We sell household goods online under our own brand and want to add a low-priced robot vacuum cleaner with side brushes, for hard floors in small flats. It travels by parcel, and robots that arrive broken, get stuck or lose their battery come back to us at our cost.

1. Volume: 100,000 a year. Cost ex works, with battery: 9 euros at most.
2. It picks up dust, hair and crumbs, also along walls. Swept width: 250 mm or more.
3. Body at most 260 mm wide, 250 long and 55 high, bristles not counted, to pass under low furniture. Mass at most 500 g.
4. It runs for 90 minutes on a charge, at 0.15 m/s or more on average, and draws no more than 5 W while running.
5. It works itself free of walls and furniture legs. We need no app and no map.
6. It crosses joints and edges of 1 mm in the floor.
7. It holds 150 ml of dust. The customer empties it without tools and cannot put the container back the wrong way round.
8. It can drag our microfibre cloth, 2.5 mm thick, over the floor.
9. It charges within 4 hours from the USB Micro-B lead that we already pack, whose plug has a grip of up to 10.6 x 8.5 mm.
10. The customer can change brushes, filter and battery at home with no more than a household screwdriver.
11. In its carton it survives a drop of 0.8 m, with dust container and battery still in place.
12. If it is blocked for a whole run, nothing overheats. The battery must be fit for air freight under UN 38.3.

---

## What the floor and the price demand

At 450 g the robot weighs 4.4 N. With about half of that on the driven wheels and a friction of 0.6, they can push with 0.6 x 2.2 = 1.3 N. That is plenty for rolling on a hard floor. The hard cases are a wall in front, a jam and the parcel.

Nine euros must pay for a battery, a fan and a way out of corners. Each motor, switch and sensor therefore has to earn its place.

| Choice | Alternative | Why it loses | Taken |
|---|---|---|---|
| Steering | two driven wheels, bumper, controller | a second motor and gear train, switches and a programmed controller | one fixed motor that drives a swivelling turret |
| Brush drive | a motor for each brush | four motors at 0.41 A draw 1.64 A: 6.1 W, and 1.5 Ah lasts 55 minutes | belts from the drive motor |
| Battery | one 14500 cell, about 0.8 Ah | 0.8 / 0.85 A = 56 minutes | one 18650 cell, 1.5 Ah |
| Fan | flat impeller above its motor | stands 7 mm higher, so the body grows to 57 mm | domed impeller over the motor's front |

## A turret that finds its own way out

The drive motor turns a vertical shaft through the turret's centre. A bevel crown on it drives the axle, so turret and wheels share the shaft's motion as in a differential.

- **Free:** running asks about 3 mN m of the shaft (estimate). To swing the turret, both tyres would have to skid, as they sit fast on one axle: 1.3 N x 13.5 mm = 18 mN m. It stays straight.
- **Blocked:** the tyres slip at 1.3 N x 8.5 mm = 11 mN m on the axle, which is 11 x 21/14 = 17 on the shaft. Tyres that already slip hardly resist the swing, so the turret turns until they pull clear.

A worm and 24-tooth wheel, then 12 to 36 teeth, give 72 to 1 at the shaft. The bevels, 21 to 14, make that 48 to 1 at the wheels. At 10,500 rpm the 17 mm wheels turn at 219 rpm, or 0.195 m/s.

If the train passes 40 %, a blocked robot asks 17 / (72 x 0.4) = 0.6 mN m of the motor. The brushes add 2 x 4 / (54 x 0.4) = 0.4, if each takes 4 mN m. The motor gives 3.7 at standstill.

The turret's 7 mm neck turns in a plain bore of the nylon gearbox base, about 6 mm long. A shoulder carries the weight, and a snapped-in collar keeps the turret from dropping out. No wire enters it, so it can turn endlessly.

## Brushes that feed the mouth

Two equal gears on the gearbox turn the brushes in opposite senses, through round belts from 8 to 18 mm pulleys. That is 24 x 18/8 = 54 to 1, or 194 rpm. A jammed brush makes its belt slip and spares the gears.

The brushes stand 86 mm off centre and reach 56 mm. They sweep 284 mm and, seen from the front, overlap each end of the 69 mm mouth by 4.5 mm.

## Air, dust and 50 mm of height

The fan draws about 1.6 litres a second (estimate). The mouth, 69 x 6.2 mm, narrows to a nozzle of 61.8 x 6, where the air rises at 1,600,000 / 371 = 4.3 m/s. A chimney leads it into the bin. The air leaves through some 3,500 mm² of felt under the lid, a soft gasket, the impeller and a duct over the cell. These passages are moulded, so there are no hoses.

The bin drops out downward on two latch arms. Their barbs lap the ledges by 1.4 mm and slope by 20 degrees, so a load draws them shut. A groove at one end only, running on a rib in the bay, keys bin and lid.

A thin silicone lip behind the mouth stands 1 mm above the floor and folds over joints. The cloth hangs on two hook strips 2.3 mm above the floor, which press its 2.5 mm down by 0.2.

## Pieces for 100,000 a year

This volume pays for moulds. Bearings, snaps and wire guides are moulded in, which saves bought parts and serves the price.

| Pieces | Material | Process and what it asks |
|---|---|---|
| Chassis, top shell, hatch, button, turret and cover, brush hubs, fan housing, fan cover, hood | ABS | injection moulded; walls mostly 1.2 to 1.5 mm, draft, windows under barbs; hubs drilled for tufts |
| Bin, lid, wheel hubs | PP | injection moulded; tough enough for latch arms |
| Gearbox halves, worm, turret gear, bevel pinion, impeller | PA6 | injection moulded; the gearbox bores are the bearings |
| Worm wheel, crown, pulleys, spindles, collar, rollers | acetal | injection moulded; slides for belt grooves |
| Tyres, filter frame | TPE | injection moulded |
| Shafts, axle, idler pin | steel C10C | cold headed; shafts and axle knurled where pressed |
| Filter; gasket, cell pad, mop strips | felt; foam, under hook tape on the strips | die cut |
| Lip | silicone | extruded and cut |
| Board | FR4 | etched and soldered |

Acetal runs against nylon along the drive train. Only the two brush gears pair acetal with acetal, at light load.

## Power and wiring

Both motors are the same bought size 130, at about 0.41 A each. One transistor switches them, and one latching button is the customer's only stop. The board switches both off by itself when either draws more than 0.65 A for 5 s; two presses of the button start them again. The protected cell ends a run at 2.8 V. Each motor has a resettable 0.5 A fuse. A 0.5 A charger holds the motors off while the lead is in.

Leads run through slotted guides below the belts. The cell's three-pin plug fits neither motor socket, and its lead has 35 mm of slack, so that it comes out through the hatch.

## Building it, and opening it again

Turret, gears and motor form one unit on the gearbox base, fixed with three screws. Spindles, pulleys and belts follow, then the fan, the cell with its hatch, the rollers and the board. Eight screws from below close the shell. Bin, strips and brushes come last.

The customer undoes one screw for each brush, pulls a soft frame out of the lid to reach the filter, and frees the battery hatch with a blade in its slot.

## Against the list

1. **Cost:** not costed. One drive motor for wheels and brushes, no steering sensors and moulded-in bearings serve it.
2. **Pick-up:** swept width met, 284 mm against 250. Dust, hair and light crumbs to be tested, also along walls, where the bristles reach 142 - 118 = 24 mm past the body. The mouth measures only 6.2 mm from front to rear, with the lip 2.1 mm behind it, so the air moves there at 1,600,000 / (69 x 6.2) = 3.7 m/s; with 16 mm it would be 1.4. Coarse grit falls faster than that and stays behind. Heavier crumbs may too: whether they rise is to be tested. If they don't, the fan must draw more air.
3. **Size and mass:** met, 236 x 226 x 50 mm and 450 g, against 260 x 250 x 55 mm and 500 g.
4. **Run, speed and power:** met. 1.5 / 0.85 = 1.76 hours by rating, against 1.5. At 3.7 V it makes 0.195 m/s and draws 3.1 W; on a full cell the motors take 4.2 x 2 x 0.44 = 3.7 W of the 5 allowed. The robot slows as the cell empties, to about 0.14 m/s at 2.8 V, but even a steady fall from 4.2 V would leave an average of 0.18, against 0.15.
5. **Getting free:** to be tested. It wanders at random and may clean some spots twice and others late.
6. **Joints:** apart from wheels and rollers, hard parts clear the floor by at least 2.3 mm. Climbing is to be tested, as nothing is sprung.
7. **Dust:** there is room for about 170 ml under the filter, but dust above the chimney's top can fall back when the fan stops. The chimney therefore ends 24 mm above the floor: (24 - 6.4) x 9,210 = 162,000 mm³, less 10,000 for chimney and lip, puts 152 ml below its top. At 18 mm it would be about 100. This leaves the air 1.85 mm under the filter's frame when the bin is full. Just behind the chimney the gap is that small even in an empty bin, so thicker crumbs must go round by its front and ends. Whether the fan fills the bin that far, and whether 150 ml stays in, is to be tested. Emptying without tools and keying are met: fingers free the latches, a fingernail lifts the lid, and the rib stands about 2 mm in the way of a reversed bin.
8. **Cloth:** it fits and is pressed by 0.2 mm; whether the wheels can drag it on every floor is to be tested.
9. **Charging:** the 12.6 x 10 mm window has corners of 1 mm radius and takes the largest grip even if that has square corners. The socket's middle lies 28.82 mm above the floor and the chassis rim ends at 24, so the grip clears the rim by 28.82 - 8.5 / 2 - 24 = 0.57 mm. A window of 12 x 8.9 mm with 2 mm corners would take it only with corners rounded by about 0.8 mm. 1.5 Ah / 0.5 A = 3 hours plus the final taper; to be tested.
10. **Home service:** met for brushes and filter; a cross-head screwdriver undoes the brush screws. The hatch is to be tested with common flat screwdrivers: the blade must go about 13 mm into a slot of 9 x 1.5 mm and still tilt there, so it may be only some 1.3 mm thick over that length. If common ones are thicker, the slot must be widened. Filter and battery plug come out by hand.
11. **Drop:** to be tested.
12. **Blocked run:** to be tested. A stalled motor draws 1.25 A at 3.7 V and trips its fuse, which needs 1 A. At 2.8 V it draws only 0.95 A and may not. So the board cuts both motors when either draws more than 0.65 A for 5 s. This limit lies between the 0.5 A of working free and the 0.95 / 1.2 = 0.8 A of a stalled winding that is 50 K warmer. In 5 s a full cell, at 4.2 V x 1.42 A = 6 W, warms some 2 g of copper (estimate) by 6 x 5 / (2 x 0.385) = 39 K. Just below the limit a winding of 3 ohms makes 0.65² x 3 = 1.3 W of heat for the whole run, which the test must cover too. UN 38.3: to be tested.

Two more weak spots remain. The robot senses no stairs and must not run beside them. As it could fall on someone, edge sensors under the body must stop it in time, after which it waits to be carried away; their places and cost have to be worked out. The turret has no seal: if hair jams the wheels and the turret at the same time, the stalled motor, with 4.2 mN m on a full cell of 4.2 V, puts 4.2 x 72 x 0.4 / 4.3 mm = 28 N on the bevel teeth. These are 2.2 mm wide with a mean module of 0.41, so they bend at 28 / (2.2 x 0.41 x 0.3) = 103 MPa, while acetal yields at about 65 and moist nylon at about 50. They would fail: before release they need a coarser and wider pair, or a clutch that slips first. Neither is in the model yet.

Next, as the model that follows has no edge sensors yet:

1. Settle stairs and test point 12: no release before both are proven.
2. Redraw for the edge sensors and the bevel drive, which hold up the moulds and so the release.
3. Cost the result against 9 euros.

design.py (build123d, millimetres) builds the pieces and their assembly, and ends with product, the parts list, where each made piece names the folder of its shop programs. Its other words: bodies: what moves as one, the first standing still; joins: how the copies of a body hold; joints: a tree, each at 0 in the pose drawn; after: joints that move first; holds_by: the pair that keeps a setting, or hand, or load; lifted: off the floor for this move; flexible: thin and springy; couples: gears, screws, belts and cables; rolls: how it runs on the floor; cables: drawn only; order: each copy with the way it comes from, and how far; show: about six seconds of the product at work; comes_out: pulls right out; along: threaded on before the wire is fixed; in_place: wound, tied or threaded where it sits; limbs: a latch, tab or flap that bends as part of its piece; yearly: how many are made in a year; spec: the ratings, loads, sizes and flows of such a product; turn: leaves its place by turning; drives: what moves each axis. Part 1 of 3:

FILE: design.py
"""Shield-shaped bump-and-go robot vacuum. It drives toward -y; heights are from the floor."""

import math

from build123d import *


ADD, CUT = Mode.ADD, Mode.SUBTRACT
SIDES = (-1, 1)

# Moulding
WALL = 1.5  # chassis floor and top shell
THIN = 1.2  # inner housings
DRAFT = 0.6
PRESS = 0.04  # interference of hubs and plugs; every steel shaft that carries torque is knurled as well
SOFT_PRESS = 0.3  # how far a rubber face is squeezed or stretched in its seat
SLIP = 0.15  # clearance of mouldings that are pushed together
PLAY = 0.2  # end play of what turns
LEAD_IN = 0.3
SNAP_PLAY = 0.2  # how far a hook can be pushed past its catch

# Body: half of the shield as x, y, corner radius
SHIELD = [(0, -3.5, 220), (96, 13, 4), (113, 32, 4), (118, 106, 1000), (114.6, 181, 4), (96, 203, 4), (0, 226, 120)]
UNDER = 5  # the underside above the floor
FLOOR = UNDER + WALL
SEAM = 24
FLARE = 0.2  # of the chassis wall, up to the seam
RIM_WALL = 1.4
TOP, HEIGHT = 48.8, 50
SKIRT = 21.5  # the top shell laps over the chassis down to here
SHELL_OUTSIDE = [(SKIRT, -1.5), (37, -0.5), (41.5, 1.5), (46.5, 7.5), (TOP, 14)]  # height and inset
SHELL_INSIDE = [(SEAM, 0.6), (36.7, 0.95), (40.7, 2.8), (45.2, 8.3), (TOP - WALL, 14.3)]
SHELL_LAP = [(SKIRT, -FLARE - 0.4), (SEAM, -FLARE - 0.25)]  # the skirt clears the chassis by 0.4 at its mouth and 0.25 at the seam
PANEL_AT, PANEL_SCALES = (0, 112), (0.66, 0.63)  # raised shield on the top, at its foot and its face
LABEL_D, LABEL_DEPTH = 16, 0.3  # the gate leaves its pip in this recess, and the maker's label covers it
VENT_FIRST, VENT_PITCH, VENTS, VENT_W, VENT_Z = 11.8, 3.6, 10, 2.4, (28.5, 36.5)
RIM_RIBS = [(30, 2, 100), (62, 7, 100), (115, 84, 0), (116, 168, 0), (105, 192, 40), (48, 214, 77), (82, 206, 77)]  # x, y, angle
SHELL_RIB_X = 45  # two ribs pass a load on the top to the walls of the bin bay
WIRE_GUIDES = {"drive": (58, 62, 0), "fan": (52, 154, 90), "cell": (58, 168, 0)}  # x, y, angle
WIRE_D, WIRE_Z, WIRE_GRIP = 1.2, 18, 2.2  # 26 AWG, its height in the guides, and the slot that pinches a pair

# Screws
WELLS = [(0, 7), (0, 216), *[(s * x, y) for x, y in ((97, 65), (100, 150), (66, 194)) for s in SIDES]]
WELL_D = 5.6
WELL_SEAT, SHELL_SCREW, SHELL_PILOT, SHELL_BOSS = 30, 2.6, 2.1, 5.4
SCREW, SCREW_L, PILOT, BOSS, SCREW_HOLE = 2.3, 8, 1.85, 4.8, 2.6

# Turret and drive axle; the turret's own x lies along the axle
TURRET_AT, TURRET_ANGLE = (0, 46), 28
TURRET_WELL, TURRET_D = 41, 39
WHEEL_D, WHEEL_W, TRACK = 17, 4.5, 27
WHEEL_HUB_D, HUB_CROWN = 13, 0.3
AXLE_Z, AXLE_L = WHEEL_D / 2, 31
SHAFT_D, SHAFT_BORE = 2, 2.15
SHAFT_STEP = 0.4  # a shaft's seats are this much thinner than its journals, so that each wheel stops on a shoulder
WHEEL_SEAT_D, JOURNAL_D, JOURNAL_BORE = SHAFT_D - SHAFT_STEP, SHAFT_D + SHAFT_STEP, SHAFT_BORE + SHAFT_STEP
SADDLE_X, SADDLE_W, AXLE_FLANGE_D = 6.7, 4.6, 3.4  # the saddles reach from here out to the cheeks, and are packed with silicone grease
TURRET_Z, DECK_Z, DECK_TOP, SHOULDER_Z = 4.2, 15.3, 16.5, 17.4
CHEEK, WHEEL_BAY = 9.6, 9.7  # half width of the turret's middle, half length of a wheel's opening
WING_R = 16.5
FRONT_HOOK, REAR_HOOK, HOOK_W = -7.2, 8.7, 6
COVER_WINDOWS = [(FRONT_HOOK - 1, 2), (REAR_HOOK - 2, 4)]  # middle and length
COVER_PEGS = [(s * 7.4, -8.7) for s in SIDES]
NECK_D, NECK_TOP, NECK_GROOVE, COLLAR_SEAT, COLLAR_D, COLLAR_H, COLLAR_MOUTH = 7, 26.3, 5, 23.7, 9.4, 1.2, 4.3
COLLAR_ANGLE = -30  # it is pushed on from the front left, clear of the worm wheel's boss
HOOK_NOTCH = (4, 1.6)  # lets a blade reach the front hook

# Gear train
MODULE, PRESSURE_ANGLE, BACKLASH = 0.5, 20, 0.04
WORM_WHEEL_TEETH, PINION_TEETH, TURRET_GEAR_TEETH, PULLEY_TEETH, CROWN_TEETH, BEVEL_TEETH = 24, 12, 36, 24, 21, 14
PINION_SHIFT = 0.3
WORM_PITCH_D, WORM_L, WORM_GAP = 5, 10, 2  # the gap lies between worm and motor
TWIN_X = MODULE * PULLEY_TEETH / 2
TWIN_Y = -math.sqrt((MODULE * (PINION_TEETH + TURRET_GEAR_TEETH) / 2) ** 2 - TWIN_X**2)
WORM_Y = TWIN_Y - (MODULE * WORM_WHEEL_TEETH + WORM_PITCH_D) / 2
BEVEL_FACE, CROWN_BACK, BEVEL_BACK = 0.35, 5.8, 5.8  # face as a share of the cone; backs from the apex

# Both motors, size 130
MOTOR_D, MOTOR_FLATS, MOTOR_L, MOTOR_CAP, MOTOR_TABS, MOTOR_BOSS, MOTOR_BOSS_H, MOTOR_SHAFT_L = 20.1, 15.1, 25, 5, 3, 6.1, 1.6, 9
MOTOR_TAB_X = 6.6  # with plus on the marked tab, at +x, the shaft turns clockwise as seen from its end
MOTOR_X = 14.3

# Gearbox, about the turret's axis
BASE_Z, BASE_TOP = 18.4, 19.8
MOTOR_Z = BASE_TOP + MOTOR_FLATS / 2
CASE_CEILING = BASE_TOP + MOTOR_FLATS
CASE_TOP, TWIN_Z = CASE_CEILING + 1.3, 37.4
CASE_REAR, CASE_FRONT, CASE_LEFT = 11.2, -23.6, -11.2
CASE_SCREWS = [(-15.4, -8), (25, WORM_Y + 14.4), (25, WORM_Y - 14.4)]
CASE_MOUNTS = [(-26.5, 4), (26.5, 4), (0, -28.5)]
CASE_PEGS, PEG_D, PEG_L, PEG_PLAY = [(-13.5, 0.5), (8, -25.9)], 2, 2, 0.1  # they set the cover's bearings over those of the base
SPUR_Z, SPUR_W = 30.6, 3
WHEEL_FOOT, WHEEL_FLANGE = MOTOR_Z - SPUR_W / 2, (4.2, 0.8)  # the worm wheel stands on a flange of its shaft
PULLEY_SHAFT_Z, TURRET_SHAFT_Z = (20.2, 43.7), (11.1, 36.2)
IDLER_PIN_D, IDLER_PIN_L, IDLER_HEAD = 1.8, 12, (3.8, 1.2)

# Side brushes
BRUSH_X, BRUSH_Y, BRUSH_ANGLES = 86, 42, (9, 44)
RECESS_D, RECESS_NECK, RECESS_Z, RECESS_LUG = 42, 38.6, 15, (16, 7, 9)  # lug: radius, width, height
HUB_D, HUB_HOLE = 27, 4.9
HUB_Z, HUB_WEB_Z, HUB_TOP = 2.5, 4.7, 10.5
TUFTS, TUFT_D, TUFT_ROOT, TUFT_Z, TUFT_DROOP, TUFT_REACH, TUFT_FAN = 3, 2.8, 8.5, 5.4, 14, 56, 4.6
BRISTLE_D = 0.33
SPINDLE_D, SPINDLE_WAIST, SPINDLE_HEX, SPINDLE_SOCKET, TOWER_D = 5.6, 4.4, 4.6, 7.6, 8.9
HEX_PLAY = 0.05  # the hexagons carry the torque, so that none reaches the screws, which draw them home
BELT_D, SMALL_PULLEY, BIG_PULLEY, PULLEY_W, TWIN_GEAR_W = 1.2, 8, 18, 3.8, 2.5
BELT_Z = TWIN_Z + TWIN_GEAR_W + PULLEY_W / 2
PULLEY_TOP = BELT_Z + PULLEY_W / 2
BELT_RUN = (BRUSH_X - TWIN_X, BRUSH_Y - TURRET_AT[1] - TWIN_Y)

# Rear rollers
ROLLER_X, ROLLER_Y, ROLLER_D, ROLLER_W = 74, 173.5, 21, 9
ROLLER_Z, ROLLER_HUB = ROLLER_D / 2, ROLLER_W + 1
POCKET_W, POCKET_L, PIN_D, PIN_L, PIN_SLOT, PIN_MOUTH = 13.6, 27.5, 2, 24, 25, 4.4
CLIP_X, CLIP_W, CLIP_SLIT, CLIP_Z = 10.25, 2.2, 1.15, (8, 17)  # four spring fingers hang beside each pin
BARB, BARB_Z = 0.35, ROLLER_Z - 0.9  # each finger gives 0.3, a strain of 0.8 %

# Bin, about its middle
BIN_Y, BIN_W, BIN_L, BIN_R, BIN_GAP = 107, 133, 76, 18, 0.35
BIN_TOP, BIN_FLOOR, BIN_WALL, LID_SKIRT = 32.4, 1.4, 1.4, 5
LID_BARB_X, LID_BARB_W, LID_BARB, LID_WINDOW_Z, NAIL_NOTCH = 35, 10, 0.7, (28.8, 31), (16, 1.5)
KEY_Y, KEY_W, KEY_DEPTH, KEY_Z = 15, 3.2, 3, 8  # a groove in the right end only: bin and lid go in one way round
INTAKE_Y, INTAKE, THROAT, FUNNEL_Z = -25, (69, 6.2), (62, 6.1), 9
NOZZLE, NOZZLE_Z, CHIMNEY_Z = (61.8, 6), 13, 24  # the air rises here at 4.3 m/s, faster than a 1 mm crumb falls
LIP_Y, LIP_L, LIP_T = -18.8, 94, 2
LIP_Z, LIP_BLADE, LIP_SLOT, LIP_NECK = (1, 8.2), (0.6, 0.4), 1.1, 1.3  # blade: thickness at its root and its edge
LATCH_W, LATCH_TAB, LATCH_X = 14, 69.9, 73.4
LATCH_T, LATCH_Z, LATCH_BARB, LATCH_WINDOW = 2, 27, 1.6, 4.7  # the window's far edge stops the arm
LATCH_HOOK, LATCH_RAMP = 20, 2  # barb and ledge slope down outward by this angle, so that a load draws the latch shut
FINGER_W, FINGER_X, FINGER_ROOF = 17, (87, 83.5), LATCH_Z - 1.4
FILTER, FILTER_T, FILTER_Z, FILTER_SEAT = (107, 42), 1, 28, 1.3
FRAME_H, FRAME_RIM, FILTER_WINDOWS, FILTER_PITCH = 2.4, 2, 7, 14.9  # 3,500 mm2 of felt lie open
FRAME_Z, LID_TOP = FILTER_Z + FILTER_T / 4 - FRAME_H, BIN_TOP + THIN
OUTLET, GASKET, GASKET_T = (58, 20), (69, 31), 4  # midway between the latches; soft polyurethane foam
LAND_TOP = BIN_TOP + 1.9  # the raised face of the lid squeezes the gasket by 30 %, which takes 5 kPa or 5 N
BAY_CEILING, BAY_TOP, BAY_WALL = 35.7, 37.1, 1.4
TOWER_TOP = BAY_TOP

# Mop strips
STRIP_L, STRIP_W, STRIP_Y, STRIP_PITCH = 112, 12.5, 157.5, 24
STRIP_T, STRIP_RECESS = 3, 0.3  # the hooks stand 2.3 above the floor, so that the pile of a 2.5 mm microfibre cloth wipes it

# Battery bay, about the hatch's middle; the cell is an 18650
HATCH_Y, HATCH_L, HATCH_W, HATCH_SLOT = 200.5, 83, 22, (36.1, 1.5, 9)
HATCH_GAP, HATCH_CATCH, HATCH_BARB, HATCH_TONGUE = 0.25, 20, 1.1, (8, 2.5)  # tongue: width and reach
HATCH_RIB_Y, HATCH_RIB_H, CELL_SADDLE_X = 8.8, 4.8, 31.5  # two ribs stiffen the hatch, and the cell bears on it near its ends
BLADE_WAY, CELL_BAY_W, CELL_BAY_CEILING, CELL_BAY_TOP = 18.5, 19.6, 26.7, 28
CELL_D, CELL_L, CELL_SEAT, CELL_X, CELL_Z = 18.6, 69, 70, -1.5, 16.1  # the largest size with protection board and sleeve
PAD = (50, 8, 2)  # the gasket's soft foam
# The cell's in-line plug lies loose in a niche beside it, and is drawn out through the hatch on its slack lead
LINK_AT, LINK_SOCKET, LINK_PLUG, LINK_IN, LINK_PITCH = (17, 188, 21.25), (14, 9.5, 4.2), (12, 7.9, 2.6), 7, 2.5
NICHE_X = (1, 33)

# Fan, about its axis
FAN_AT = (0, 180)
FAN_Z, FAN_TOP = CELL_BAY_TOP, BAY_TOP
SCROLL_R, SCROLL_GROWTH, TONGUE_ANGLE = 24, 11, 60
DUCT_END = [(10, 40), (46, 32.5)]
FAN_MOUNTS = [(-35, 2), (42, -6), (-26, -25)]
FAN_SCREWS = [(-32, -15), (33, -22), (-12, 28.5)]
IMPELLER_D, IMPELLER_Z, BLADES, INLET_D = 45, 30, 11, 33
HOOD, HOOD_TOP = [(32, -86.5, 4), (32, -41, 10), (17, 21.5, 16)], 47
FAN_LIP, FAN_LIP_PLAY = 1.2, 0.1  # the cover's lips locate it in the scroll, and the hood on it
FAN_MOTOR_Z, DOME_D, DOME_CEILING, NOSE_TOP, GUARD_Z = 35, 24.2, 37.2, 45, 39.1  # the motor's front stands inside the impeller's dome
FAN_MOTOR_ANGLE = 180  # the impeller turns anticlockwise, so this motor's marked tab lies at the black wire

# Board, about its middle
BOARD_AT, BOARD_Z, BOARD_W, BOARD_L, BOARD_T, BOARD_R = (100, 120), 26, 29, 46, 1.6, 1.5
BOARD_TOP = BOARD_Z + BOARD_T
BOARD_HOLES, BOARD_RESTS = [(10, -12), (-10, 12)], [(12, 12), (-6, -12.5)]
SWITCH_AT, LAMP_AT, USB_AT = (-6, 2), (-6, -8.5), (11.8, 0)
SOCKETS, SUPPLY_AT = {"drive": (-7, -19), "fan": (-7, 19)}, (5, 19)
SWITCH_W, SWITCH_H, SWITCH_OUT, SWITCH_STEM, SWITCH_TRAVEL, SWITCH_PINS = 8.5, 8.2, 12.5, 3.3, 2.5, (2.5, 5)
SOCKET, SOCKET_PINS, PLUG_TOP = (5.9, 4.5, 6), (-1, 1), 8  # JST PH, for the motors
SUPPLY, SUPPLY_PINS, SUPPLY_TOP = (9.9, 5.75, 7), (-2.5, 0, 2.5), 9.8  # JST XH, for the cell; it fits no motor's socket
USB_PEGS, USB_LEGS = (-1.46, 2.5), (1.24, 3.5)  # through-hole legs of a Molex 105017
LAMP_D, LAMP_HOLE, LAMP_SPACER, LAMP_PITCH = 3, 3.7, 16.5, 2.54
USB_WINDOW = (12.6, 10)  # it reaches just below the seam, so that no thin ledge is left under it
BUTTON_D, BUTTON_HOLE, BUTTON_SOCKET, BUTTON_FLANGE_Z, BUTTON_GUIDE_Z = 12, 12.9, 1.3, 43.7, 45.5


# Sketches and features that many pieces share


def shifted(origin, spots):
    return [(origin[0] + x, origin[1] + y) for x, y in spots]


def polar(radius, angle):
    return radius * math.cos(math.radians(angle)), radius * math.sin(math.radians(angle))


def taper(height):
    """How far a drafted wall of that height leans."""
    return height * math.tan(math.radians(DRAFT))


def discs(d, *spots):
    with BuildSketch() as sketch:
        with Locations(*(spots or [(0, 0)])):
            Circle(d / 2)
    return sketch.sketch


def oblongs(w, l, *spots, r=0):
    with BuildSketch() as sketch:
        with Locations(*(spots or [(0, 0)])):
            RectangleRounded(w, l, r) if r else Rectangle(w, l)
    return sketch.sketch


def bar(w, start, end):
    """A strip with round ends about two points."""
    with BuildSketch() as sketch:
        SlotCenterPoint(((start[0] + end[0]) / 2, (start[1] + end[1]) / 2), end, w)
    return sketch.sketch


def rounded(corners, inset=0, least=0.5):
    """An anticlockwise polygon of x, y, radius, moved in by inset."""
    points, radii = [], []
    for before, (x, y, r), after in zip(corners[-1:] + corners[:-1], corners, corners[1:] + corners[:1]):
        a, b = Vector(x - before[0], y - before[1]).normalized(), Vector(after[0] - x, after[1] - y).normalized()
        points.append(Vector(x, y) + Vector(-a.Y - b.Y, a.X + b.X) * inset / (1 + a.dot(b)))
        radii.append(max(r - math.copysign(1, a.cross(b).Z) * inset, least))
    with BuildSketch() as sketch:
        Polygon(*[(p.X, p.Y) for p in points], align=None)
        for point, radius in zip(points, radii):
            fillet(sketch.vertices().sort_by_distance(point)[0], radius)
    return sketch.sketch


def both_halves(half):
    return half + [(-x, y, r) for x, y, r in reversed(half) if x]


def shield(inset):
    return rounded(both_halves(SHIELD), inset, least=2.5)


def rise(sketch, z0, z1, mode=ADD, draft=DRAFT):
    """Extrudes a sketch from height z0 to z1; it narrows on the way by the draft."""
    return extrude(Pos(0, 0, z0) * sketch, abs(z1 - z0), dir=(0, 0, 1 if z1 > z0 else -1), taper=draft, mode=mode)


def bore(sketch, z0, z1):
    return rise(sketch, z0, z1, CUT, draft=0)


def blend(levels, mode=ADD):
    """A ruled loft through (height, sketch) pairs."""
    return loft([Pos(0, 0, z) * sketch for z, sketch in levels], ruled=True, mode=mode)


def turned(profile, mode=ADD):
    """Revolves (radius, height) points about z."""
    with BuildSketch(Plane.XZ) as sketch:
        Polygon(*profile, align=None)
    return revolve(sketch.sketch, Axis.Z, mode=mode)


def seats(spots, z0, z1, d, lean=0):
    """Cored holes for shafts, with a lead-in at their mouths at z0."""
    with BuildPart(mode=Mode.PRIVATE) as pin:
        turned([(0, z0), (d / 2 + LEAD_IN, z0), (d / 2, z0 + math.copysign(LEAD_IN, z1 - z0)), (d / 2 - lean, z1), (0, z1)])
    with Locations(*spots):
        add(pin.part, mode=CUT)


def pilots(spots, z0, z1, d=PILOT):
    """Drafted holes for tapping screws."""
    seats(spots, z0, z1, d, taper(abs(z1 - z0)))


def hook(width, z0, catch, barb=0.6, thick=1.15, head=1.6):
    """A snap arm that rises from z0 behind x = 0; its barb points to +x above the height catch."""
    lean = taper(catch - z0)
    level = lambda x0, x1, less: oblongs(x1 - x0, width - 2 * less, ((x0 + x1) / 2, 0))
    back = 2 * lean - thick
    with BuildPart() as arm:
        blend([(z0, level(-thick, 0, 0)), (catch, level(back, lean, lean))])
        blend([(catch, level(back, lean + barb, lean)), (catch + 0.3, level(back, lean + barb, lean)), (catch + head, level(back + 0.05, lean - 0.15, lean + 0.05))])
    return arm.part


def tooth_half_angle(teeth, radius, shift=0):
    """Half of the angle that an involute tooth fills at a radius."""
    pressure = math.radians(PRESSURE_ANGLE)
    at = math.acos(min(MODULE * teeth / 2 * math.cos(pressure) / radius, 1))
    thickness = math.pi / 2 + 2 * shift * math.tan(pressure) - BACKLASH / MODULE
    return math.degrees(thickness / teeth + math.tan(pressure) - pressure - math.tan(at) + at)


def gear(teeth, shift=0):
    """A spur gear's outline with a tooth on +x."""
    pitch = MODULE * teeth / 2
    root, tip = pitch + (shift - 1.25) * MODULE, pitch + (shift + 1) * MODULE
    flank = [(r, tooth_half_angle(teeth, r, shift)) for r in (root, pitch + shift * MODULE, tip)]
    with BuildSketch() as sketch:
        with BuildLine():
            for k in range(teeth):
                middle = 360 * k / teeth
                rising, falling = ([polar(r, middle + side * half) for r, half in flank] for side in SIDES)
                ThreePointArc(*rising)
                Line(rising[-1], falling[-1])
                ThreePointArc(*reversed(falling))
                Line(falling[0], polar(root, middle + 360 / teeth - flank[0][1]))
        make_face()
    return sketch.sketch


def bevel_teeth(teeth, mate, back):
    """A straight bevel gear on +z with its apex at the origin and a gap on +x."""
    cone, pitch, height = math.atan2(teeth, mate), MODULE * teeth / 2, MODULE * mate / 2
    heel = lambda rise_by: (pitch + rise_by * math.cos(cone), height - rise_by * math.sin(cone))
    toe = lambda rise_by: tuple(v * (1 - BEVEL_FACE) for v in heel(rise_by))
    spur_teeth, spur_pitch = teeth / math.cos(cone), pitch / math.cos(cone)
    flank = []
    for rise_by in (-1.25 * MODULE, 0, 1.2 * MODULE):
        along, across = polar(spur_pitch + rise_by, 180 / spur_teeth - tooth_half_angle(spur_teeth, spur_pitch + rise_by))
        flank.append((*heel(along - spur_pitch), across))
    ends = []
    for size in (0.5, 1.4):
        left, right = ([Vector(r, side * y, z) * size for r, z, y in flank] for side in SIDES)
        ends.append(Wire([Edge.make_three_point_arc(*left), Edge.make_line(left[-1], right[-1]), Edge.make_three_point_arc(*right[::-1]), Edge.make_line(right[0], left[0])]))
    dish = toe(-1.5 * MODULE)
    with BuildPart() as wheel:
        turned([(0, dish[1]), dish, toe(MODULE), heel(MODULE), (heel(MODULE)[0], back), (0, back)])
        with PolarLocations(0, teeth):
            add(Solid.make_loft(ends, ruled=True), mode=CUT)
    return wheel.part


def belt_rim(pitch_d, z):
    """Revolves a pulley with a 60 degree groove whose middle is at height z."""
    r, edge = pitch_d / 2, PULLEY_W / 2
    groove = [(r + rise_by, (rise_by + BELT_D) * math.tan(math.radians(30))) for rise_by in (1, -0.7)]
    half = [(0, edge), (r + 1, edge), *groove]
    turned([(x, z - h) for x, h in half] + [(x, z + h) for x, h in reversed(half)])


def hexagon(across_flats):
    with BuildSketch() as sketch:
        RegularPolygon(across_flats / 2, 6, major_radius=False)
    return sketch.sketch


def shaft_end(d, z, way):
    """Profile points, from the bottom up, of a chamfered end that looks up (1) or down (-1)."""
    return [(d / 2, z - way * 0.2), (d / 2 - 0.2, z), (0, z)][::way]


def shaft_step(d, z, way):
    """The cone from a journal to the seat above (1) or below (-1) it; it stops in the lead-in of a hub whose face lies at z."""
    return [(d / 2, z + way * (LEAD_IN - SHAFT_STEP / 2)), ((d - SHAFT_STEP) / 2, z + way * LEAD_IN)][::way]


def shaft_flange(d, flange_d, z0, z1):
    return [(d / 2, z0), (flange_d / 2, z0), (flange_d / 2, z1), (d / 2, z1)]


# Chassis and top shell

BRUSHES = [(s * BRUSH_X, BRUSH_Y) for s in SIDES]
ROLLERS = [(s * ROLLER_X, ROLLER_Y) for s in SIDES]
CELL_BAY = (-HATCH_L / 2 - HATCH_GAP, HATCH_SLOT[0] + HATCH_GAP + 0.1)  # from the hatch's tongue to its hook
TOWER_LEAN = taper(TOWER_TOP - RECESS_Z)  # of a tower's bore and of the spindle in it


def recess_lugs(grow):
    reach, width = RECESS_LUG[0] - grow, RECESS_LUG[1] + 2 * grow
    return oblongs(6, width, *[(s * (reach + 3), 0) for s in SIDES])


def brush_recess(wall):
    """The room round a brush's hub, with its two lugs, or with a wall the cup over it."""
    lug_z, neck = RECESS_LUG[2], RECESS_NECK + 2 * wall
    with BuildPart() as recess:
        turned([(0, UNDER + wall), (RECESS_D / 2 + 0.7 * wall, UNDER + wall), (neck / 2, lug_z + 0.3 * wall), (neck / 2 - taper(RECESS_Z - lug_z) - 0.01, RECESS_Z + wall), (0, RECESS_Z + wall)])
        rise(recess_lugs(-wall), RECESS_Z + wall, lug_z + wall, CUT)
    return recess.part


def roller_dome(wall):
    """The room round a roller, less the two ribs that centre its hub, or with a wall the dome over it."""
    half, crown = POCKET_L / 2 + wall, ROLLER_D / 2 + 2 + wall
    with BuildPart() as dome:
        with BuildSketch(Plane.YZ):
            with BuildLine():
                shoulder = polar(crown, 15)
                Polyline((-shoulder[0], ROLLER_Z + shoulder[1]), (-half, UNDER), (half, UNDER), (shoulder[0], ROLLER_Z + shoulder[1]))
                ThreePointArc((shoulder[0], ROLLER_Z + shoulder[1]), (0, ROLLER_Z + crown), (-shoulder[0], ROLLER_Z + shoulder[1]))
            make_face()
        extrude(amount=POCKET_W, both=True)
        rise(oblongs(POCKET_W + 2 * wall, 2 * POCKET_L), UNDER, SEAM + 5, Mode.INTERSECT)
        if not wall:
            rise(oblongs(3, THIN + 0.1, *[(s * (ROLLER_HUB / 2 + PLAY + 1.5), 0) for s in SIDES]), ROLLER_Z + crown, ROLLER_Z, CUT)
    return dome.part


def clip_slits():
    """The room under and beside the fingers of one roller's pin."""
    tip, root = CLIP_Z
    slits = [(side * (CLIP_X + s * (CLIP_W + CLIP_SLIT) / 2), 0) for side in SIDES for s in SIDES]
    with BuildPart() as room:
        rise(oblongs(CLIP_W + 2 * CLIP_SLIT, PIN_MOUTH + 1, *[(side * CLIP_X, 0) for side in SIDES]), FLOOR, tip, draft=0)
        rise(oblongs(CLIP_SLIT, PIN_MOUTH + 1, *slits), tip, root)
    return room.part


def clip_cores():
    """The room between the fingers, from their barbs up."""
    top, half = CLIP_Z[1] + WALL, PIN_D / 2 + 0.05
    with BuildPart() as room:
        rise(oblongs(CLIP_W + 0.6, 2 * (half + taper(top - BARB_Z)), *[(side * CLIP_X, 0) for side in SIDES]), top, BARB_Z)
    return room.part


def pin_slot():
    """The slot for a roller's pin: a seat in each wall of the dome, and a ramp under each barb."""
    half, mouth = PIN_D / 2 + 0.05, PIN_MOUTH / 2
    with BuildPart() as slot:
        with BuildSketch(Plane.YZ):
            with BuildLine():
                Polyline((-half, ROLLER_Z - 0.05), (-half, ROLLER_Z - 1.8), (-mouth, UNDER), (mouth, UNDER), (half, ROLLER_Z - 1.8), (half, ROLLER_Z - 0.05))
                ThreePointArc((half, ROLLER_Z - 0.05), (0, ROLLER_Z + PIN_D / 2), (-half, ROLLER_Z - 0.05))
            make_face()
        extrude(amount=CLIP_X - CLIP_W / 2 - CLIP_SLIT / 2, both=True)
        rise(oblongs(CLIP_W + 2 * CLIP_SLIT, PIN_MOUTH, *[(side * CLIP_X, 0) for side in SIDES]), UNDER, FLOOR, draft=0)
        with BuildSketch(*[Plane.YZ.offset(side * CLIP_X) for side in SIDES]):
            ramp = [(half + 0.5, CLIP_Z[0]), (half - BARB, BARB_Z - 0.2), (half - BARB, BARB_Z)]
            Polygon(*ramp, *[(-y, z) for y, z in reversed(ramp)], align=None)
        extrude(amount=(CLIP_W + CLIP_SLIT) / 2, both=True)
    return slot.part


def latch_catch(x):
    """The height at which a latch's barb lies on its ledge."""
    return LATCH_Z + (LATCH_X + LATCH_RAMP - x) * math.tan(math.radians(LATCH_HOOK))


def latch_ledge():
    edge = LATCH_X + PLAY
    with BuildPart() as ledge:
        with BuildSketch(Plane.XZ):
            Polygon((edge, LATCH_Z), (LATCH_X + LATCH_RAMP, LATCH_Z), (edge, latch_catch(edge)), align=None)
        extrude(amount=LATCH_W / 2, both=True)
    return ledge.part


def finger_pocket(wall):
    """The pocket beside the bin's right end, or with a wall the box over it."""
    level = lambda end, less: oblongs(end + wall - BIN_W / 2 + 2, FINGER_W + 2 * wall - less, ((end + wall + BIN_W / 2 - 2) / 2, 0))
    with BuildPart() as pocket:
        blend([(UNDER, level(FINGER_X[0], 0)), (FINGER_ROOF + wall, level(FINGER_X[1], 0.6))])
    return pocket.part


def cell_room():
    """The battery bay, less the three ribs that stop the cell at its ends."""
    stops = [(CELL_X + side * (CELL_SEAT + THIN + 0.2) / 2, HATCH_Y + s * (CELL_BAY_W / 2 - 1.5)) for side, s in ((-1, 1), (1, 1), (1, -1))]
    with BuildPart() as room:
        rise(oblongs(CELL_BAY[1] - CELL_BAY[0], CELL_BAY_W, (sum(CELL_BAY) / 2, HATCH_Y)), FLOOR, CELL_BAY_CEILING)
        rise(oblongs(THIN + 0.2, 6, *stops), CELL_BAY_CEILING, CELL_Z - 3, CUT)
    return room.part


def gasket_opening():
    return oblongs(GASKET[0] + 1, GASKET[1] + 1, (0, BIN_Y), r=6.5)


def make_chassis():
    bay = lambda grow: oblongs(BIN_W + 2 * grow, BIN_L + 2 * grow, (0, BIN_Y), r=BIN_R + grow)
    pockets = [Location((0, BIN_Y, 0), angle) for angle in (0, 180)]
    bay_l, bay_middle = CELL_BAY[1] - CELL_BAY[0], (sum(CELL_BAY) / 2, HATCH_Y)
    posts = [(shifted(TURRET_AT, CASE_MOUNTS), BASE_Z), (shifted(FAN_AT, FAN_MOUNTS), FAN_Z), (shifted(BOARD_AT, BOARD_HOLES), BOARD_Z)]
    with BuildPart() as chassis:
        # Tray with its rim
        blend([(UNDER, shield(0.6)), (UNDER + 0.6, shield(0)), (SEAM - LEAD_IN, shield(-FLARE)), (SEAM, shield(LEAD_IN - FLARE))])
        blend([(FLOOR, shield(RIM_WALL)), (SEAM, shield(RIM_WALL - FLARE))], CUT)
        with BuildSketch(mode=Mode.PRIVATE) as ribs:
            with Locations(*[Location((s * x, y, 0), s * angle) for x, y, angle in RIM_RIBS for s in SIDES]):
                Rectangle(11, THIN)
            with Locations(*[(0, y + math.copysign(5, y - BIN_Y)) for x, y in WELLS if not x]):
                Rectangle(4, 10)
            with Locations(*[(x + math.copysign(11, x), y) for x, y in WELLS if abs(x) > BRUSH_X and y > BIN_Y]):
                Rectangle(16, THIN)
            add(shield(0.6), mode=Mode.INTERSECT)
        rise(ribs.sketch, FLOOR, SEAM - 6)

        # Walls round all that opens to the underside
        rise(discs(TURRET_WELL + 2 * BAY_WALL, TURRET_AT), FLOOR, BASE_Z)
        with Locations(*BRUSHES):
            add(brush_recess(BAY_WALL))
        rise(discs(TOWER_D, *BRUSHES), RECESS_Z + BAY_WALL, TOWER_TOP)
        rise(bay(BIN_GAP + BAY_WALL), FLOOR, BAY_TOP)
        with Locations(*pockets):
            add(finger_pocket(LATCH_Z - FINGER_ROOF))
            add(latch_ledge())
        with Locations(*ROLLERS):
            add(roller_dome(THIN))
        rise(oblongs(PIN_SLOT + 2 * WALL, PIN_MOUTH, *ROLLERS), FLOOR, CLIP_Z[1] + WALL)
        rise(oblongs(HATCH_L + 3.2, HATCH_W + 3.2, (0, HATCH_Y), r=2), FLOOR, FLOOR + WALL)
        rise(oblongs(bay_l + 2.6, CELL_BAY_W + 2.6, bay_middle), FLOOR, HATCH_CATCH)
        rise(oblongs(3, HATCH_SLOT[2] + 2 * THIN, (CELL_BAY[1] + 1.5, HATCH_Y)), FLOOR, HATCH_CATCH)
        rise(oblongs(CELL_SEAT + 3.4, CELL_BAY_W + 2.6 - 2 * taper(HATCH_CATCH - FLOOR), (CELL_X, HATCH_Y)), HATCH_CATCH, CELL_BAY_TOP)
        rise(discs(WELL_D + 2 * THIN, *WELLS), FLOOR, WELL_SEAT + WALL)
        rise(oblongs(4, 2.4, (0, HATCH_Y + CELL_BAY_W / 2 + 1.7)), FLOOR, CELL_BAY_TOP)  # ties the rear well to the battery bay

        # Posts and wire guides
        for spots, height in posts:
            rise(discs(BOSS + 2 * taper(height - FLOOR), *spots), FLOOR, height)
        rise(discs(3, *shifted(BOARD_AT, BOARD_RESTS)), FLOOR, BOARD_Z)
        guides = [Location((x, y, 0), angle) for x, y, angle in WIRE_GUIDES.values()]
        rise(Sketch() + [guide * oblongs(7.6, 1.3) for guide in guides], FLOOR, WIRE_Z + 4)
        rise(Sketch() + [guide * oblongs(WIRE_GRIP + 0.1, 3) for guide in guides], WIRE_Z + 4, WIRE_Z - 1, CUT)

        # Seat of the fan motor's rear bearing, and the niche of the cell's in-line plug
        rise(discs(MOTOR_BOSS + 3, FAN_AT), FLOOR, FAN_MOTOR_Z - MOTOR_L - PLAY)
        seats([FAN_AT], FAN_MOTOR_Z - MOTOR_L - PLAY, FLOOR, MOTOR_BOSS + PLAY)
        (x, y, z), (length, height, depth) = LINK_AT, LINK_SOCKET
        sill, back = z - height / 2, y - depth / 2 - 0.2
        rise(oblongs(NICHE_X[1] - NICHE_X[0], 4, (sum(NICHE_X) / 2, HATCH_Y - CELL_BAY_W / 2 - 1.5)), CELL_BAY_TOP, sill, CUT)
        rise(oblongs(length - 1, 1.4, (x + length / 2, back - 0.7)), FLOOR, z + height / 2)
        rise(oblongs(1.2, 5, (x + 3, back + 2), (x + length - 3, back + 2)), FLOOR, sill)

        # Openings in the underside
        rise(discs(TURRET_WELL, TURRET_AT), UNDER, BASE_Z, CUT)
        with Locations(*BRUSHES):
            add(brush_recess(0), mode=CUT)
        seats(BRUSHES, RECESS_Z, TOWER_TOP, SPINDLE_D + PLAY + 2 * TOWER_LEAN, TOWER_LEAN)
        rise(bay(BIN_GAP), UNDER, BAY_CEILING, CUT)
        rise(oblongs(KEY_DEPTH + 0.5, THIN + 0.4, (BIN_W / 2 - 0.75, BIN_Y + KEY_Y)), BAY_CEILING, KEY_Z)  # the rib that keys the bin
        bore(gasket_opening(), BAY_CEILING, BAY_TOP)
        with Locations(*pockets):
            add(finger_pocket(0), mode=CUT)
        for side in SIDES:
            bore(oblongs(LATCH_WINDOW, FINGER_W - 0.6, (side * (LATCH_X + PLAY - LATCH_WINDOW / 2), BIN_Y)), FINGER_ROOF, LATCH_Z)
            bore(oblongs(7, 1.2, *[(side * (LATCH_X + 3.7), BIN_Y + s * (FINGER_W / 2 - 0.9)) for s in SIDES]), FINGER_ROOF, LATCH_Z)
        with Locations(*ROLLERS):
            add(roller_dome(0), mode=CUT)
            add([pin_slot(), clip_slits(), clip_cores()], mode=CUT)
        bore(oblongs(HATCH_L + 2 * HATCH_GAP, HATCH_W + 2 * HATCH_GAP, (0, HATCH_Y), r=1), UNDER, FLOOR + SNAP_PLAY)
        add(cell_room(), mode=CUT)
        rise(oblongs(6, HATCH_TONGUE[0] + 1, (CELL_BAY[0], HATCH_Y)), HATCH_CATCH, FLOOR, CUT)  # the hatch's tongue lies on the floor here
        rise(oblongs(3.2, HATCH_SLOT[2], (CELL_BAY[1], HATCH_Y)), FLOOR, BLADE_WAY, CUT)  # a blade in the hatch's slot frees the hook
        bore(oblongs(STRIP_L + 0.4, STRIP_W + 0.4, (0, STRIP_Y), (0, STRIP_Y + STRIP_PITCH)), UNDER, UNDER + STRIP_RECESS)
        rise(discs(WELL_D, *WELLS), UNDER, WELL_SEAT, CUT)
        bore(discs(SHELL_SCREW + 0.3, *WELLS), WELL_SEAT, WELL_SEAT + WALL)
        for spots, height in posts:
            pilots(spots, height, FLOOR + 1)
    return chassis.part


def vent_cores(length=15):
    """The exhaust slots, drawn out toward +y."""
    spots = [(s * (VENT_FIRST + k * VENT_PITCH), sum(VENT_Z) / 2) for k in range(VENTS) for s in SIDES]
    with BuildPart() as cores:
        with BuildSketch(Plane.XZ.offset(-SHIELD[-1][1] + 14)):
            with Locations(*spots):
                SlotOverall(VENT_Z[1] - VENT_Z[0], VENT_W, rotation=90)
        extrude(amount=-length)
    return cores.part


def usb_core(length=6):
    with BuildPart() as core:
        with BuildSketch(Plane.YZ.offset(BOARD_AT[0] + BOARD_W / 2)):
            with Locations((BOARD_AT[1] + USB_AT[1], BOARD_TOP + 1.3)):
                RectangleRounded(*USB_WINDOW, 1)
        extrude(amount=length)
    return core.part


def shell_form(levels):
    """A straight skirt, and above it a shoulder that flows into the top."""
    blend([(z, shield(inset)) for z, inset in levels[:2]])
    loft([Pos(0, 0, z) * shield(inset) for z, inset in levels[1:]])


def make_top_shell():
    (button,), (lamp,) = shifted(BOARD_AT, [SWITCH_AT]), shifted(BOARD_AT, [LAMP_AT])
    panel = lambda size, inset: rounded([(x * size, PANEL_AT[1] + (y - PANEL_AT[1]) * size, r * size + 2) for x, y, r in both_halves(SHIELD)], inset)
    with BuildPart() as shell:
        shell_form(SHELL_OUTSIDE)
        blend([(z, panel(size, 0)) for z, size in zip((TOP, HEIGHT), PANEL_SCALES)])
        with BuildPart(mode=CUT):
            blend([(z, shield(inset)) for z, inset in SHELL_LAP])
            shell_form(SHELL_INSIDE)
            blend([(z - WALL, panel(size, 0.3)) for z, size in zip((TOP, HEIGHT), PANEL_SCALES)])
            rise(discs(SHELL_BOSS, *WELLS), WELL_SEAT + WALL, TOP, CUT, draft=-DRAFT)
            rise(discs(BUTTON_HOLE + 2 * THIN, button), BUTTON_GUIDE_Z, TOP, CUT, draft=-DRAFT)
            rise(oblongs(0.9, BIN_L + 4, *[(s * SHELL_RIB_X, BIN_Y) for s in SIDES]), BAY_TOP + 0.4, HEIGHT, CUT, draft=-DRAFT)
        pilots(WELLS[:2], WELL_SEAT + WALL, TOP - WALL - 3, SHELL_PILOT)  # under the sloping rim
        pilots(WELLS[2:], WELL_SEAT + WALL, TOP - WALL - 0.3, SHELL_PILOT)
        rise(discs(BUTTON_HOLE, button), BUTTON_GUIDE_Z, TOP, CUT, draft=1)
        seats([lamp], TOP - WALL, TOP, LAMP_HOLE)
        bore(discs(LABEL_D, PANEL_AT), HEIGHT, HEIGHT - LABEL_DEPTH)
        add(vent_cores(), mode=CUT)
        add(usb_core(), mode=CUT)
    return shell.part


def make_battery_hatch():
    """It swings in about a tongue at its left end; the cell's pad holds the hook at its right end down on the catch."""
    (x, slot_w, slot_l), (tongue_w, reach) = HATCH_SLOT, HATCH_TONGUE
    with BuildPart() as hatch:
        rise(oblongs(HATCH_L, HATCH_W, r=0.8), UNDER, FLOOR, draft=0)
        chamfer(hatch.edges().group_by(Axis.Z)[0], 0.5)
        bore(oblongs(slot_w, slot_l, (x + slot_w / 2, 0)), UNDER, FLOOR)
        rise(oblongs(1, 2 * HATCH_RIB_Y, *[(CELL_X + s * CELL_SADDLE_X, 0) for s in SIDES]), FLOOR, FLOOR + 3.5)
        with Locations((CELL_X, 0, CELL_Z)):
            Cylinder(CELL_D / 2, CELL_L, rotation=(0, 90, 0), mode=CUT)
        rise(oblongs(CELL_BAY[1] - CELL_BAY[0] - 1.6, 1.1, *[(sum(CELL_BAY) / 2, s * HATCH_RIB_Y) for s in SIDES]), FLOOR, FLOOR + HATCH_RIB_H)
        rise(oblongs(2 * reach, tongue_w, (-HATCH_L / 2, 0), r=1), FLOOR, FLOOR + WALL, draft=0)
        with Locations((x, 0)):
            add(hook(slot_l - 1, FLOOR, HATCH_CATCH, barb=HATCH_BARB, thick=1.35, head=2.6))
    return hatch.part


def make_button():
    stem_top = BOARD_TOP + SWITCH_OUT
    with BuildPart() as button:
        rise(discs(BUTTON_D), BUTTON_FLANGE_Z, HEIGHT)
        fillet(button.edges().sort_by(Axis.Z)[-1], 0.8)
        rise(discs(BUTTON_D + 2.4), BUTTON_FLANGE_Z, BUTTON_FLANGE_Z + 1)
        rise(discs(BUTTON_D - 2 * THIN), BUTTON_FLANGE_Z, HEIGHT - WALL, CUT)
        rise(discs(6.4), HEIGHT - WALL, stem_top - BUTTON_SOCKET)
        bore(oblongs(SWITCH_STEM - PRESS, SWITCH_STEM - PRESS), stem_top - BUTTON_SOCKET, stem_top)
        rise(discs(2.4), stem_top, HEIGHT - WALL, CUT)
    return button.part


# Bin


def bin_outline(inset):
    return oblongs(BIN_W - 2 * inset, BIN_L - 2 * inset, r=BIN_R - inset)


def key_groove(grow):
    return oblongs(2 * (KEY_DEPTH + grow), KEY_W + 2 * grow, (BIN_W / 2, KEY_Y), r=0.6 + grow)


def keyed_outline(inset):
    return bin_outline(inset) - key_groove(inset - 0.3)


def latch_arm():
    """The spring arm on the bin's right end: it leans out from a tab and hooks its barb over the ledge on the pocket's roof."""
    root, back, tip = UNDER + BIN_FLOOR, LATCH_X - LATCH_T, LATCH_X + LATCH_BARB
    heel = latch_catch(LATCH_X)
    with BuildPart() as arm:
        with BuildSketch(Plane.XZ):
            Polygon((LATCH_TAB - LATCH_T, root), (LATCH_TAB, root), (LATCH_X, heel), (tip, latch_catch(tip)), (tip, heel), (LATCH_X - 0.2, heel + 3.4), (back + 0.4, heel + 3.4), (back, heel), align=None)
        extrude(amount=LATCH_W, both=True)
        rise(oblongs(BIN_W, LATCH_W, (LATCH_X, 0)), root, BIN_TOP, Mode.INTERSECT)
        rise(oblongs(4, FINGER_W - 0.8, (LATCH_TAB - 2, 0)), UNDER, root, draft=0)
    return arm.part


def lid_windows(reach=BIN_L):
    """Four windows in the bin's long walls, for the lid's barbs."""
    inner = BIN_L / 2 - BIN_WALL - 0.1
    return oblongs(LID_BARB_W + 1, reach - inner, *[(i * LID_BARB_X, j * (reach + inner) / 2) for i in SIDES for j in SIDES])


def make_bin():
    floor = UNDER + BIN_FLOOR
    slot = lambda size, wall: oblongs(size[0] + 2 * wall, size[1] + 2 * wall, (0, INTAKE_Y))
    with BuildPart() as tray:
        rise(bin_outline(0), UNDER, BIN_TOP)
        rise(keyed_outline(BIN_WALL), BIN_TOP, floor, CUT)
        rise(key_groove(0), BIN_TOP, floor, CUT)
        bore(lid_windows(), *LID_WINDOW_Z)
        bore(oblongs(NAIL_NOTCH[0], 2 * BIN_L), BIN_TOP, BIN_TOP - NAIL_NOTCH[1])  # a fingernail lifts the lid here
        blend([(UNDER, slot(INTAKE, THIN + 0.4)), (FUNNEL_Z, slot(THROAT, THIN + 0.3)), (NOZZLE_Z, slot(NOZZLE, THIN + 0.1)), (CHIMNEY_Z, slot(NOZZLE, THIN - 0.1))])
        blend([(UNDER, slot(INTAKE, 0)), (FUNNEL_Z, slot(THROAT, 0)), (NOZZLE_Z, slot(NOZZLE, 0)), (CHIMNEY_Z, slot(NOZZLE, -0.12))], CUT)
        blend([(z, oblongs(LIP_L, w, (0, LIP_Y))) for z, w in ((UNDER, LIP_T), (UNDER + 0.5, LIP_SLOT), (floor, LIP_SLOT))], CUT)
        with PolarLocations(0, 2):
            add(latch_arm())
    return tray.part


def filter_outline(grow):
    return oblongs(FILTER[0] + 2 * grow, FILTER[1] + 2 * grow, r=4 + grow)


def make_bin_lid():
    """The filter goes in from below; the ribs over it bear the suction and lead the air to the outlet."""
    skirt, seat = BIN_WALL + SLIP / 2, FILTER_Z + FILTER_T
    across = [(k * FILTER_PITCH / 2, 0) for k in (-3, -1, 1, 3)]
    along = [(i * (FILTER[0] + OUTLET[0]) / 4, j * FILTER[1] / 6) for i in SIDES for j in SIDES]
    face, (low, high) = BIN_L / 2 - skirt - 0.1, LID_WINDOW_Z
    with BuildPart() as lid:
        rise(keyed_outline(0.3), BIN_TOP, LID_TOP, draft=0)
        rise(keyed_outline(skirt), BIN_TOP, BIN_TOP - LID_SKIRT)
        chamfer(lid.edges().group_by(Axis.Z)[0], LEAD_IN)
        rise(keyed_outline(skirt + THIN), BIN_TOP - LID_SKIRT, BIN_TOP, CUT)
        with BuildSketch(*[Plane.YZ.offset(s * LID_BARB_X) for s in SIDES]):
            for s in SIDES:  # barbs with a long ramp in, and a steep one that lets go at about 9 N each
                Polygon((s * face, low + 0.2), (s * (face + LID_BARB), high - 0.7), (s * (face + LID_BARB), high - 0.45), (s * face, high), align=None)
        extrude(amount=LID_BARB_W / 2, both=True)
        rise(filter_outline(THIN), BIN_TOP, FRAME_Z)
        rise(filter_outline(0), FRAME_Z, seat, CUT)
        rise(filter_outline(-FILTER_SEAT), seat, BIN_TOP, CUT)
        rise(oblongs(GASKET[0] + 1, GASKET[1] + 1, r=6.5), LID_TOP, LAND_TOP)
        bore(oblongs(*OUTLET, r=3), BIN_TOP, LAND_TOP)
        rise(oblongs(1, FILTER[1] - 1, *across) + oblongs((FILTER[0] - OUTLET[0]) / 2 - 1, 1, *along), BIN_TOP, seat)
    return lid.part


def make_filter():
    with BuildPart() as pad:
        rise(filter_outline(-0.3), 0, FILTER_T, draft=0)
    return pad.part


def make_filter_frame():
    """A soft frame that plugs into the lid and squeezes the filter's edge by a quarter."""
    with BuildPart() as frame:
        rise(filter_outline(SOFT_PRESS), 0, FRAME_H, draft=0)
        chamfer(frame.edges().group_by(Axis.Z)[-1], SOFT_PRESS + 0.1)
        with BuildSketch(mode=Mode.PRIVATE) as windows:
            with GridLocations(FILTER_PITCH, 0, FILTER_WINDOWS, 1):
                RectangleRounded(FILTER_PITCH - THIN, FILTER[1] - 2 * FRAME_RIM, 2)
        bore(windows.sketch, 0, FRAME_H)
    return frame.part


def lip_section():
    """A barbed head that is pushed through the bin's floor, a root that stops in the slot's mouth, and a thin blade raked to the rear."""
    floor, half, (edge_z, top), (root_t, edge_t) = UNDER + BIN_FLOOR, LIP_T / 2, LIP_Z, LIP_BLADE
    head = [(half, UNDER), (LIP_NECK / 2, UNDER + 0.4), (LIP_NECK / 2, floor), (half + 0.1, floor), (half + 0.1, floor + 0.3), (0.3, top)]
    return [(half - edge_t, edge_z), (half, edge_z), (root_t - half, UNDER), *head, *[(-y, z) for y, z in reversed(head)]]


def make_lip():
    """It folds back over a floor joint with about 0.3 N."""
    with BuildPart() as lip:
        with BuildSketch(Plane.YZ):
            Polygon(*lip_section(), align=None)
        extrude(amount=LIP_L / 2, both=True)
    return lip.part


def make_gasket():
    with BuildPart() as gasket:
        rise(oblongs(*GASKET, r=6), 0, GASKET_T, draft=0)
        bore(oblongs(*OUTLET, r=3), 0, GASKET_T)
    return gasket.part


def make_cell_pad():
    with BuildPart() as pad:
        rise(oblongs(*PAD[:2], r=1), 0, PAD[2], draft=0)
    return pad.part


def make_mop_strip():
    with BuildPart() as strip:
        rise(oblongs(STRIP_L, STRIP_W, r=0.5), 0, STRIP_T, draft=0)
    return strip.part


# Gearbox

TWINS = [(s * TWIN_X, TWIN_Y) for s in SIDES]
MOTOR_END = MOTOR_X + MOTOR_L + 0.15


def case_outline(inset):
    """The gears' room and the motor's cradle as one outline, at the split."""
    near, far, wall = WORM_Y + MOTOR_D / 2 + 0.1, WORM_Y - MOTOR_D / 2 - 0.1, MOTOR_X - THIN
    return rounded([(CASE_LEFT, CASE_FRONT, 4), (wall, CASE_FRONT, 1.8), (wall, far, 0.5), (MOTOR_END, far, 0.5), (MOTOR_END, near, 0.5), (wall, near, 1.8), (wall, CASE_REAR, 11), (CASE_LEFT, CASE_REAR, 10)], inset, least=0.4)


def case_half(far, lug_end):
    """Walls from the split to the height far, with the motor's front wall and the lugs for screws and pegs."""
    rise(case_outline(-THIN), MOTOR_Z, far, draft=DRAFT if far > MOTOR_Z else -DRAFT)
    for x, y in CASE_SCREWS:
        toward = (x + 3.5, y) if x < 0 else (x, y + math.copysign(3.5, WORM_Y - y))
        rise(bar(BOSS + 0.2, (x, y), toward), min(MOTOR_Z, lug_end), max(MOTOR_Z, lug_end))
    rise(discs(BOSS - 0.4, *CASE_PEGS), min(MOTOR_Z, lug_end), max(MOTOR_Z, lug_end))
    inside = CASE_CEILING if far > MOTOR_Z else BASE_TOP
    rise(rounded([(CASE_LEFT, CASE_FRONT, 4), (MOTOR_X - THIN, CASE_FRONT, 0.5), (MOTOR_X - THIN, CASE_REAR, 11), (CASE_LEFT, CASE_REAR, 10)]), MOTOR_Z, inside, CUT)
    rise(oblongs(MOTOR_END - MOTOR_X + 0.1, MOTOR_D + 0.2, ((MOTOR_END + MOTOR_X - 0.1) / 2, WORM_Y), r=0.4), MOTOR_Z, inside, CUT)
    with BuildSketch(Plane.YZ.offset(MOTOR_X - THIN - 0.2)) as bearings:
        with Locations((WORM_Y, MOTOR_Z)):
            Circle(MOTOR_BOSS / 2 + 0.05)
    extrude(bearings.sketch, MOTOR_L + 3 * THIN, mode=CUT)
    bore(oblongs(3 * THIN, 3, *[(MOTOR_END + THIN / 2, WORM_Y + s * MOTOR_TAB_X) for s in SIDES]), MOTOR_Z - 1.6, MOTOR_Z + 1.6)

def make_gearbox_base():
    with BuildPart() as base:
        rise(discs(TURRET_WELL + 1.2), BASE_Z, BASE_TOP, draft=0)
        rise(case_outline(-THIN - 0.4), BASE_Z, BASE_TOP, draft=0)
        for x, y in CASE_MOUNTS + CASE_SCREWS[1:]:
            rise(bar(BOSS + 1.6, (x, y), (x * 0.7, y * 0.7) if (x, y) in CASE_MOUNTS else (x, WORM_Y)), BASE_Z, BASE_TOP, draft=0)
        rise(discs(BOSS + 0.4, *CASE_PEGS), BASE_Z, BASE_TOP, draft=0)
        case_half(BASE_TOP, BASE_TOP)
        turned([(TURRET_WELL / 2 - r, BASE_Z - h) for r, h in ((0.25, 0), (0.25, 0.8), (0.55, 1.1), (1.4, 1.1), (1.4, 0))])  # pilot in the well
        rise(discs(NECK_D + 2.8), SHOULDER_Z, BASE_Z, draft=0)
        rise(discs(NECK_D + 2.8), BASE_TOP, COLLAR_SEAT - PLAY)
        seats([(0, 0)], SHOULDER_Z, COLLAR_SEAT, NECK_D + PLAY, taper(COLLAR_SEAT - SHOULDER_Z))
        rise(discs(BOSS + 0.4, TWINS[1]), BASE_TOP, WHEEL_FOOT - WHEEL_FLANGE[1] - PLAY / 2)
        seats([TWINS[1]], WHEEL_FOOT - WHEEL_FLANGE[1] - PLAY / 2, BASE_TOP, JOURNAL_BORE)
        pilots(CASE_SCREWS, MOTOR_Z, BASE_TOP)
        pilots(CASE_PEGS, MOTOR_Z, BASE_TOP, PEG_D + PEG_PLAY)
        bore(discs(SCREW_HOLE, *CASE_MOUNTS), BASE_Z, BASE_TOP)
    return base.part


def make_gearbox_cover():
    pin_tip = PULLEY_TOP + PLAY - IDLER_PIN_L
    with BuildPart() as cover:
        case_half(CASE_TOP, MOTOR_Z + 1.4)
        rise(discs(BOSS, *TWINS), CASE_TOP, TWIN_Z - PLAY / 2)
        rise(discs(BOSS - 0.4, TWINS[0]), CASE_CEILING, pin_tip - 1.5)
        seats([TWINS[0]], TWIN_Z - PLAY / 2, pin_tip - 0.5, IDLER_PIN_D - PRESS)
        seats([(0, 0)], CASE_CEILING, TWIN_Z, SHAFT_BORE)
        seats([TWINS[1]], CASE_CEILING, TWIN_Z, JOURNAL_BORE)
        rise(discs(PEG_D, *CASE_PEGS), MOTOR_Z, MOTOR_Z - PEG_L)
        chamfer(cover.edges().group_by(Axis.Z)[0], LEAD_IN)
        bore(discs(SCREW_HOLE, *CASE_SCREWS), MOTOR_Z, MOTOR_Z + 1.4)
    return cover.part


def make_worm():
    lead, r = math.pi * MODULE, WORM_PITCH_D / 2
    gap = lambda rise_by: lead / 4 + 0.14 + rise_by * math.tan(math.radians(PRESSURE_ANGLE))  # wide enough for a spur wheel
    with BuildSketch(Plane.XZ) as section:
        Polygon(*[(r + h, s * gap(h)) for h, s in ((-1.2 * MODULE, -1), (1.1 * MODULE, -1), (1.1 * MODULE, 1), (-1.2 * MODULE, 1))], align=None)
    turn = sweep(section.sketch, Helix(lead, lead, r), is_frenet=True)
    mesh = MOTOR_X - WORM_GAP - TWIN_X  # the groove faces +x where the wheel's tooth stands
    with BuildPart() as worm:
        rise(discs(WORM_PITCH_D + 1.8 * MODULE), 0, WORM_L, draft=0)
        for k in range(-5, 3):
            add(Pos(0, 0, mesh + k * lead) * turn, mode=CUT)
        seats([(0, 0)], 0, MOTOR_SHAFT_L - WORM_GAP, SHAFT_D - PRESS)  # the motor's shaft stops on the floor of this hole
    return worm.part


def make_worm_wheel():
    with BuildPart() as wheel:
        rise(gear(WORM_WHEEL_TEETH), MOTOR_Z - SPUR_W / 2, MOTOR_Z + SPUR_W / 2, draft=0)
        rise(gear(PINION_TEETH, PINION_SHIFT), MOTOR_Z + SPUR_W / 2, SPUR_Z + SPUR_W + 0.4, draft=0)
        rise(discs(4.4), SPUR_Z + SPUR_W + 0.4, CASE_CEILING - PLAY)
        bore(discs(8) - discs(5.2), WHEEL_FOOT, MOTOR_Z)
        seats([(0, 0)], WHEEL_FOOT, CASE_CEILING, JOURNAL_D - PRESS)
        rise(discs(JOURNAL_D + 0.2), CASE_CEILING, SPUR_Z + SPUR_W / 2, CUT)
    return wheel.part


def make_turret_gear():
    with BuildPart() as wheel:
        rise(gear(TURRET_GEAR_TEETH, -PINION_SHIFT), SPUR_Z, SPUR_Z + SPUR_W, draft=0)
        bore(discs(13.6), SPUR_Z, SPUR_Z + SPUR_W / 2)
        rise(discs(5), SPUR_Z + SPUR_W / 2, NECK_TOP + PLAY)
        seats([(0, 0)], NECK_TOP + PLAY, CASE_CEILING, SHAFT_D - PRESS)
    return wheel.part


def make_geared_pulley():
    with BuildPart() as pulley:
        rise(gear(PULLEY_TEETH), TWIN_Z, TWIN_Z + TWIN_GEAR_W, draft=0)
        belt_rim(SMALL_PULLEY, BELT_Z)
        bore(discs(9) - discs(5), TWIN_Z, TWIN_Z + TWIN_GEAR_W / 2)
        seats([(0, 0)], TWIN_Z, BELT_Z + PULLEY_W, SHAFT_D - PRESS / 2)
    return pulley.part


def pulley_shaft_profile():
    (foot, top), (flange_d, flange_h) = PULLEY_SHAFT_Z, WHEEL_FLANGE
    return [*shaft_end(JOURNAL_D, foot, -1), *shaft_flange(JOURNAL_D, flange_d, WHEEL_FOOT - flange_h, WHEEL_FOOT), *shaft_step(JOURNAL_D, TWIN_Z, 1), *shaft_end(SHAFT_D, top, 1)]


def make_pulley_shaft():
    """The flange carries the worm wheel, and passes the force that presses the geared pulley on to the gearbox base."""
    with BuildPart() as shaft:
        turned(pulley_shaft_profile())
    return shaft.part


def turret_shaft_profile():
    foot, top = TURRET_SHAFT_Z
    return [*shaft_end(SHAFT_D, foot, -1), *shaft_step(JOURNAL_D, AXLE_Z + CROWN_BACK, -1), *shaft_step(JOURNAL_D, NECK_TOP + PLAY, 1), *shaft_end(SHAFT_D, top, 1)]


def make_turret_shaft():
    with BuildPart() as shaft:
        turned(turret_shaft_profile())
    return shaft.part


def axle_profile():
    hub, thrust = (TRACK - WHEEL_W) / 2, SADDLE_X - 0.05 - PLAY / 2
    return [*shaft_end(WHEEL_SEAT_D, -AXLE_L / 2, -1), *shaft_step(SHAFT_D, -hub, -1), *shaft_flange(SHAFT_D, AXLE_FLANGE_D, BEVEL_BACK, thrust), *shaft_step(SHAFT_D, hub, 1), *shaft_end(WHEEL_SEAT_D, AXLE_L / 2, 1)]


def make_axle():
    """The flange stops the bevel pinion, and takes its thrust to the saddle."""
    with BuildPart() as axle:
        turned(axle_profile())
    return axle.part


def idler_pin_profile():
    r, (head_d, head_h) = IDLER_PIN_D / 2, IDLER_HEAD
    return [(0, -IDLER_PIN_L), (r - 0.2, -IDLER_PIN_L), (r, 0.3 - IDLER_PIN_L), (r, 0), (head_d / 2, 0), (head_d / 2, head_h - 0.4), (head_d / 2 - 0.5, head_h), (0, head_h)]


def make_idler_pin():
    with BuildPart() as pin:
        turned(idler_pin_profile())
    return pin.part


# Turret

GEAR_ROOM = (FRONT_HOOK - 0.25, REAR_HOOK - 1.2)  # from its front wall to its rear wall


def turret_sector(r, v0, v1, u0=-TURRET_D, u1=TURRET_D):
    return discs(2 * r) & oblongs(u1 - u0, v1 - v0, ((u0 + u1) / 2, (v0 + v1) / 2))
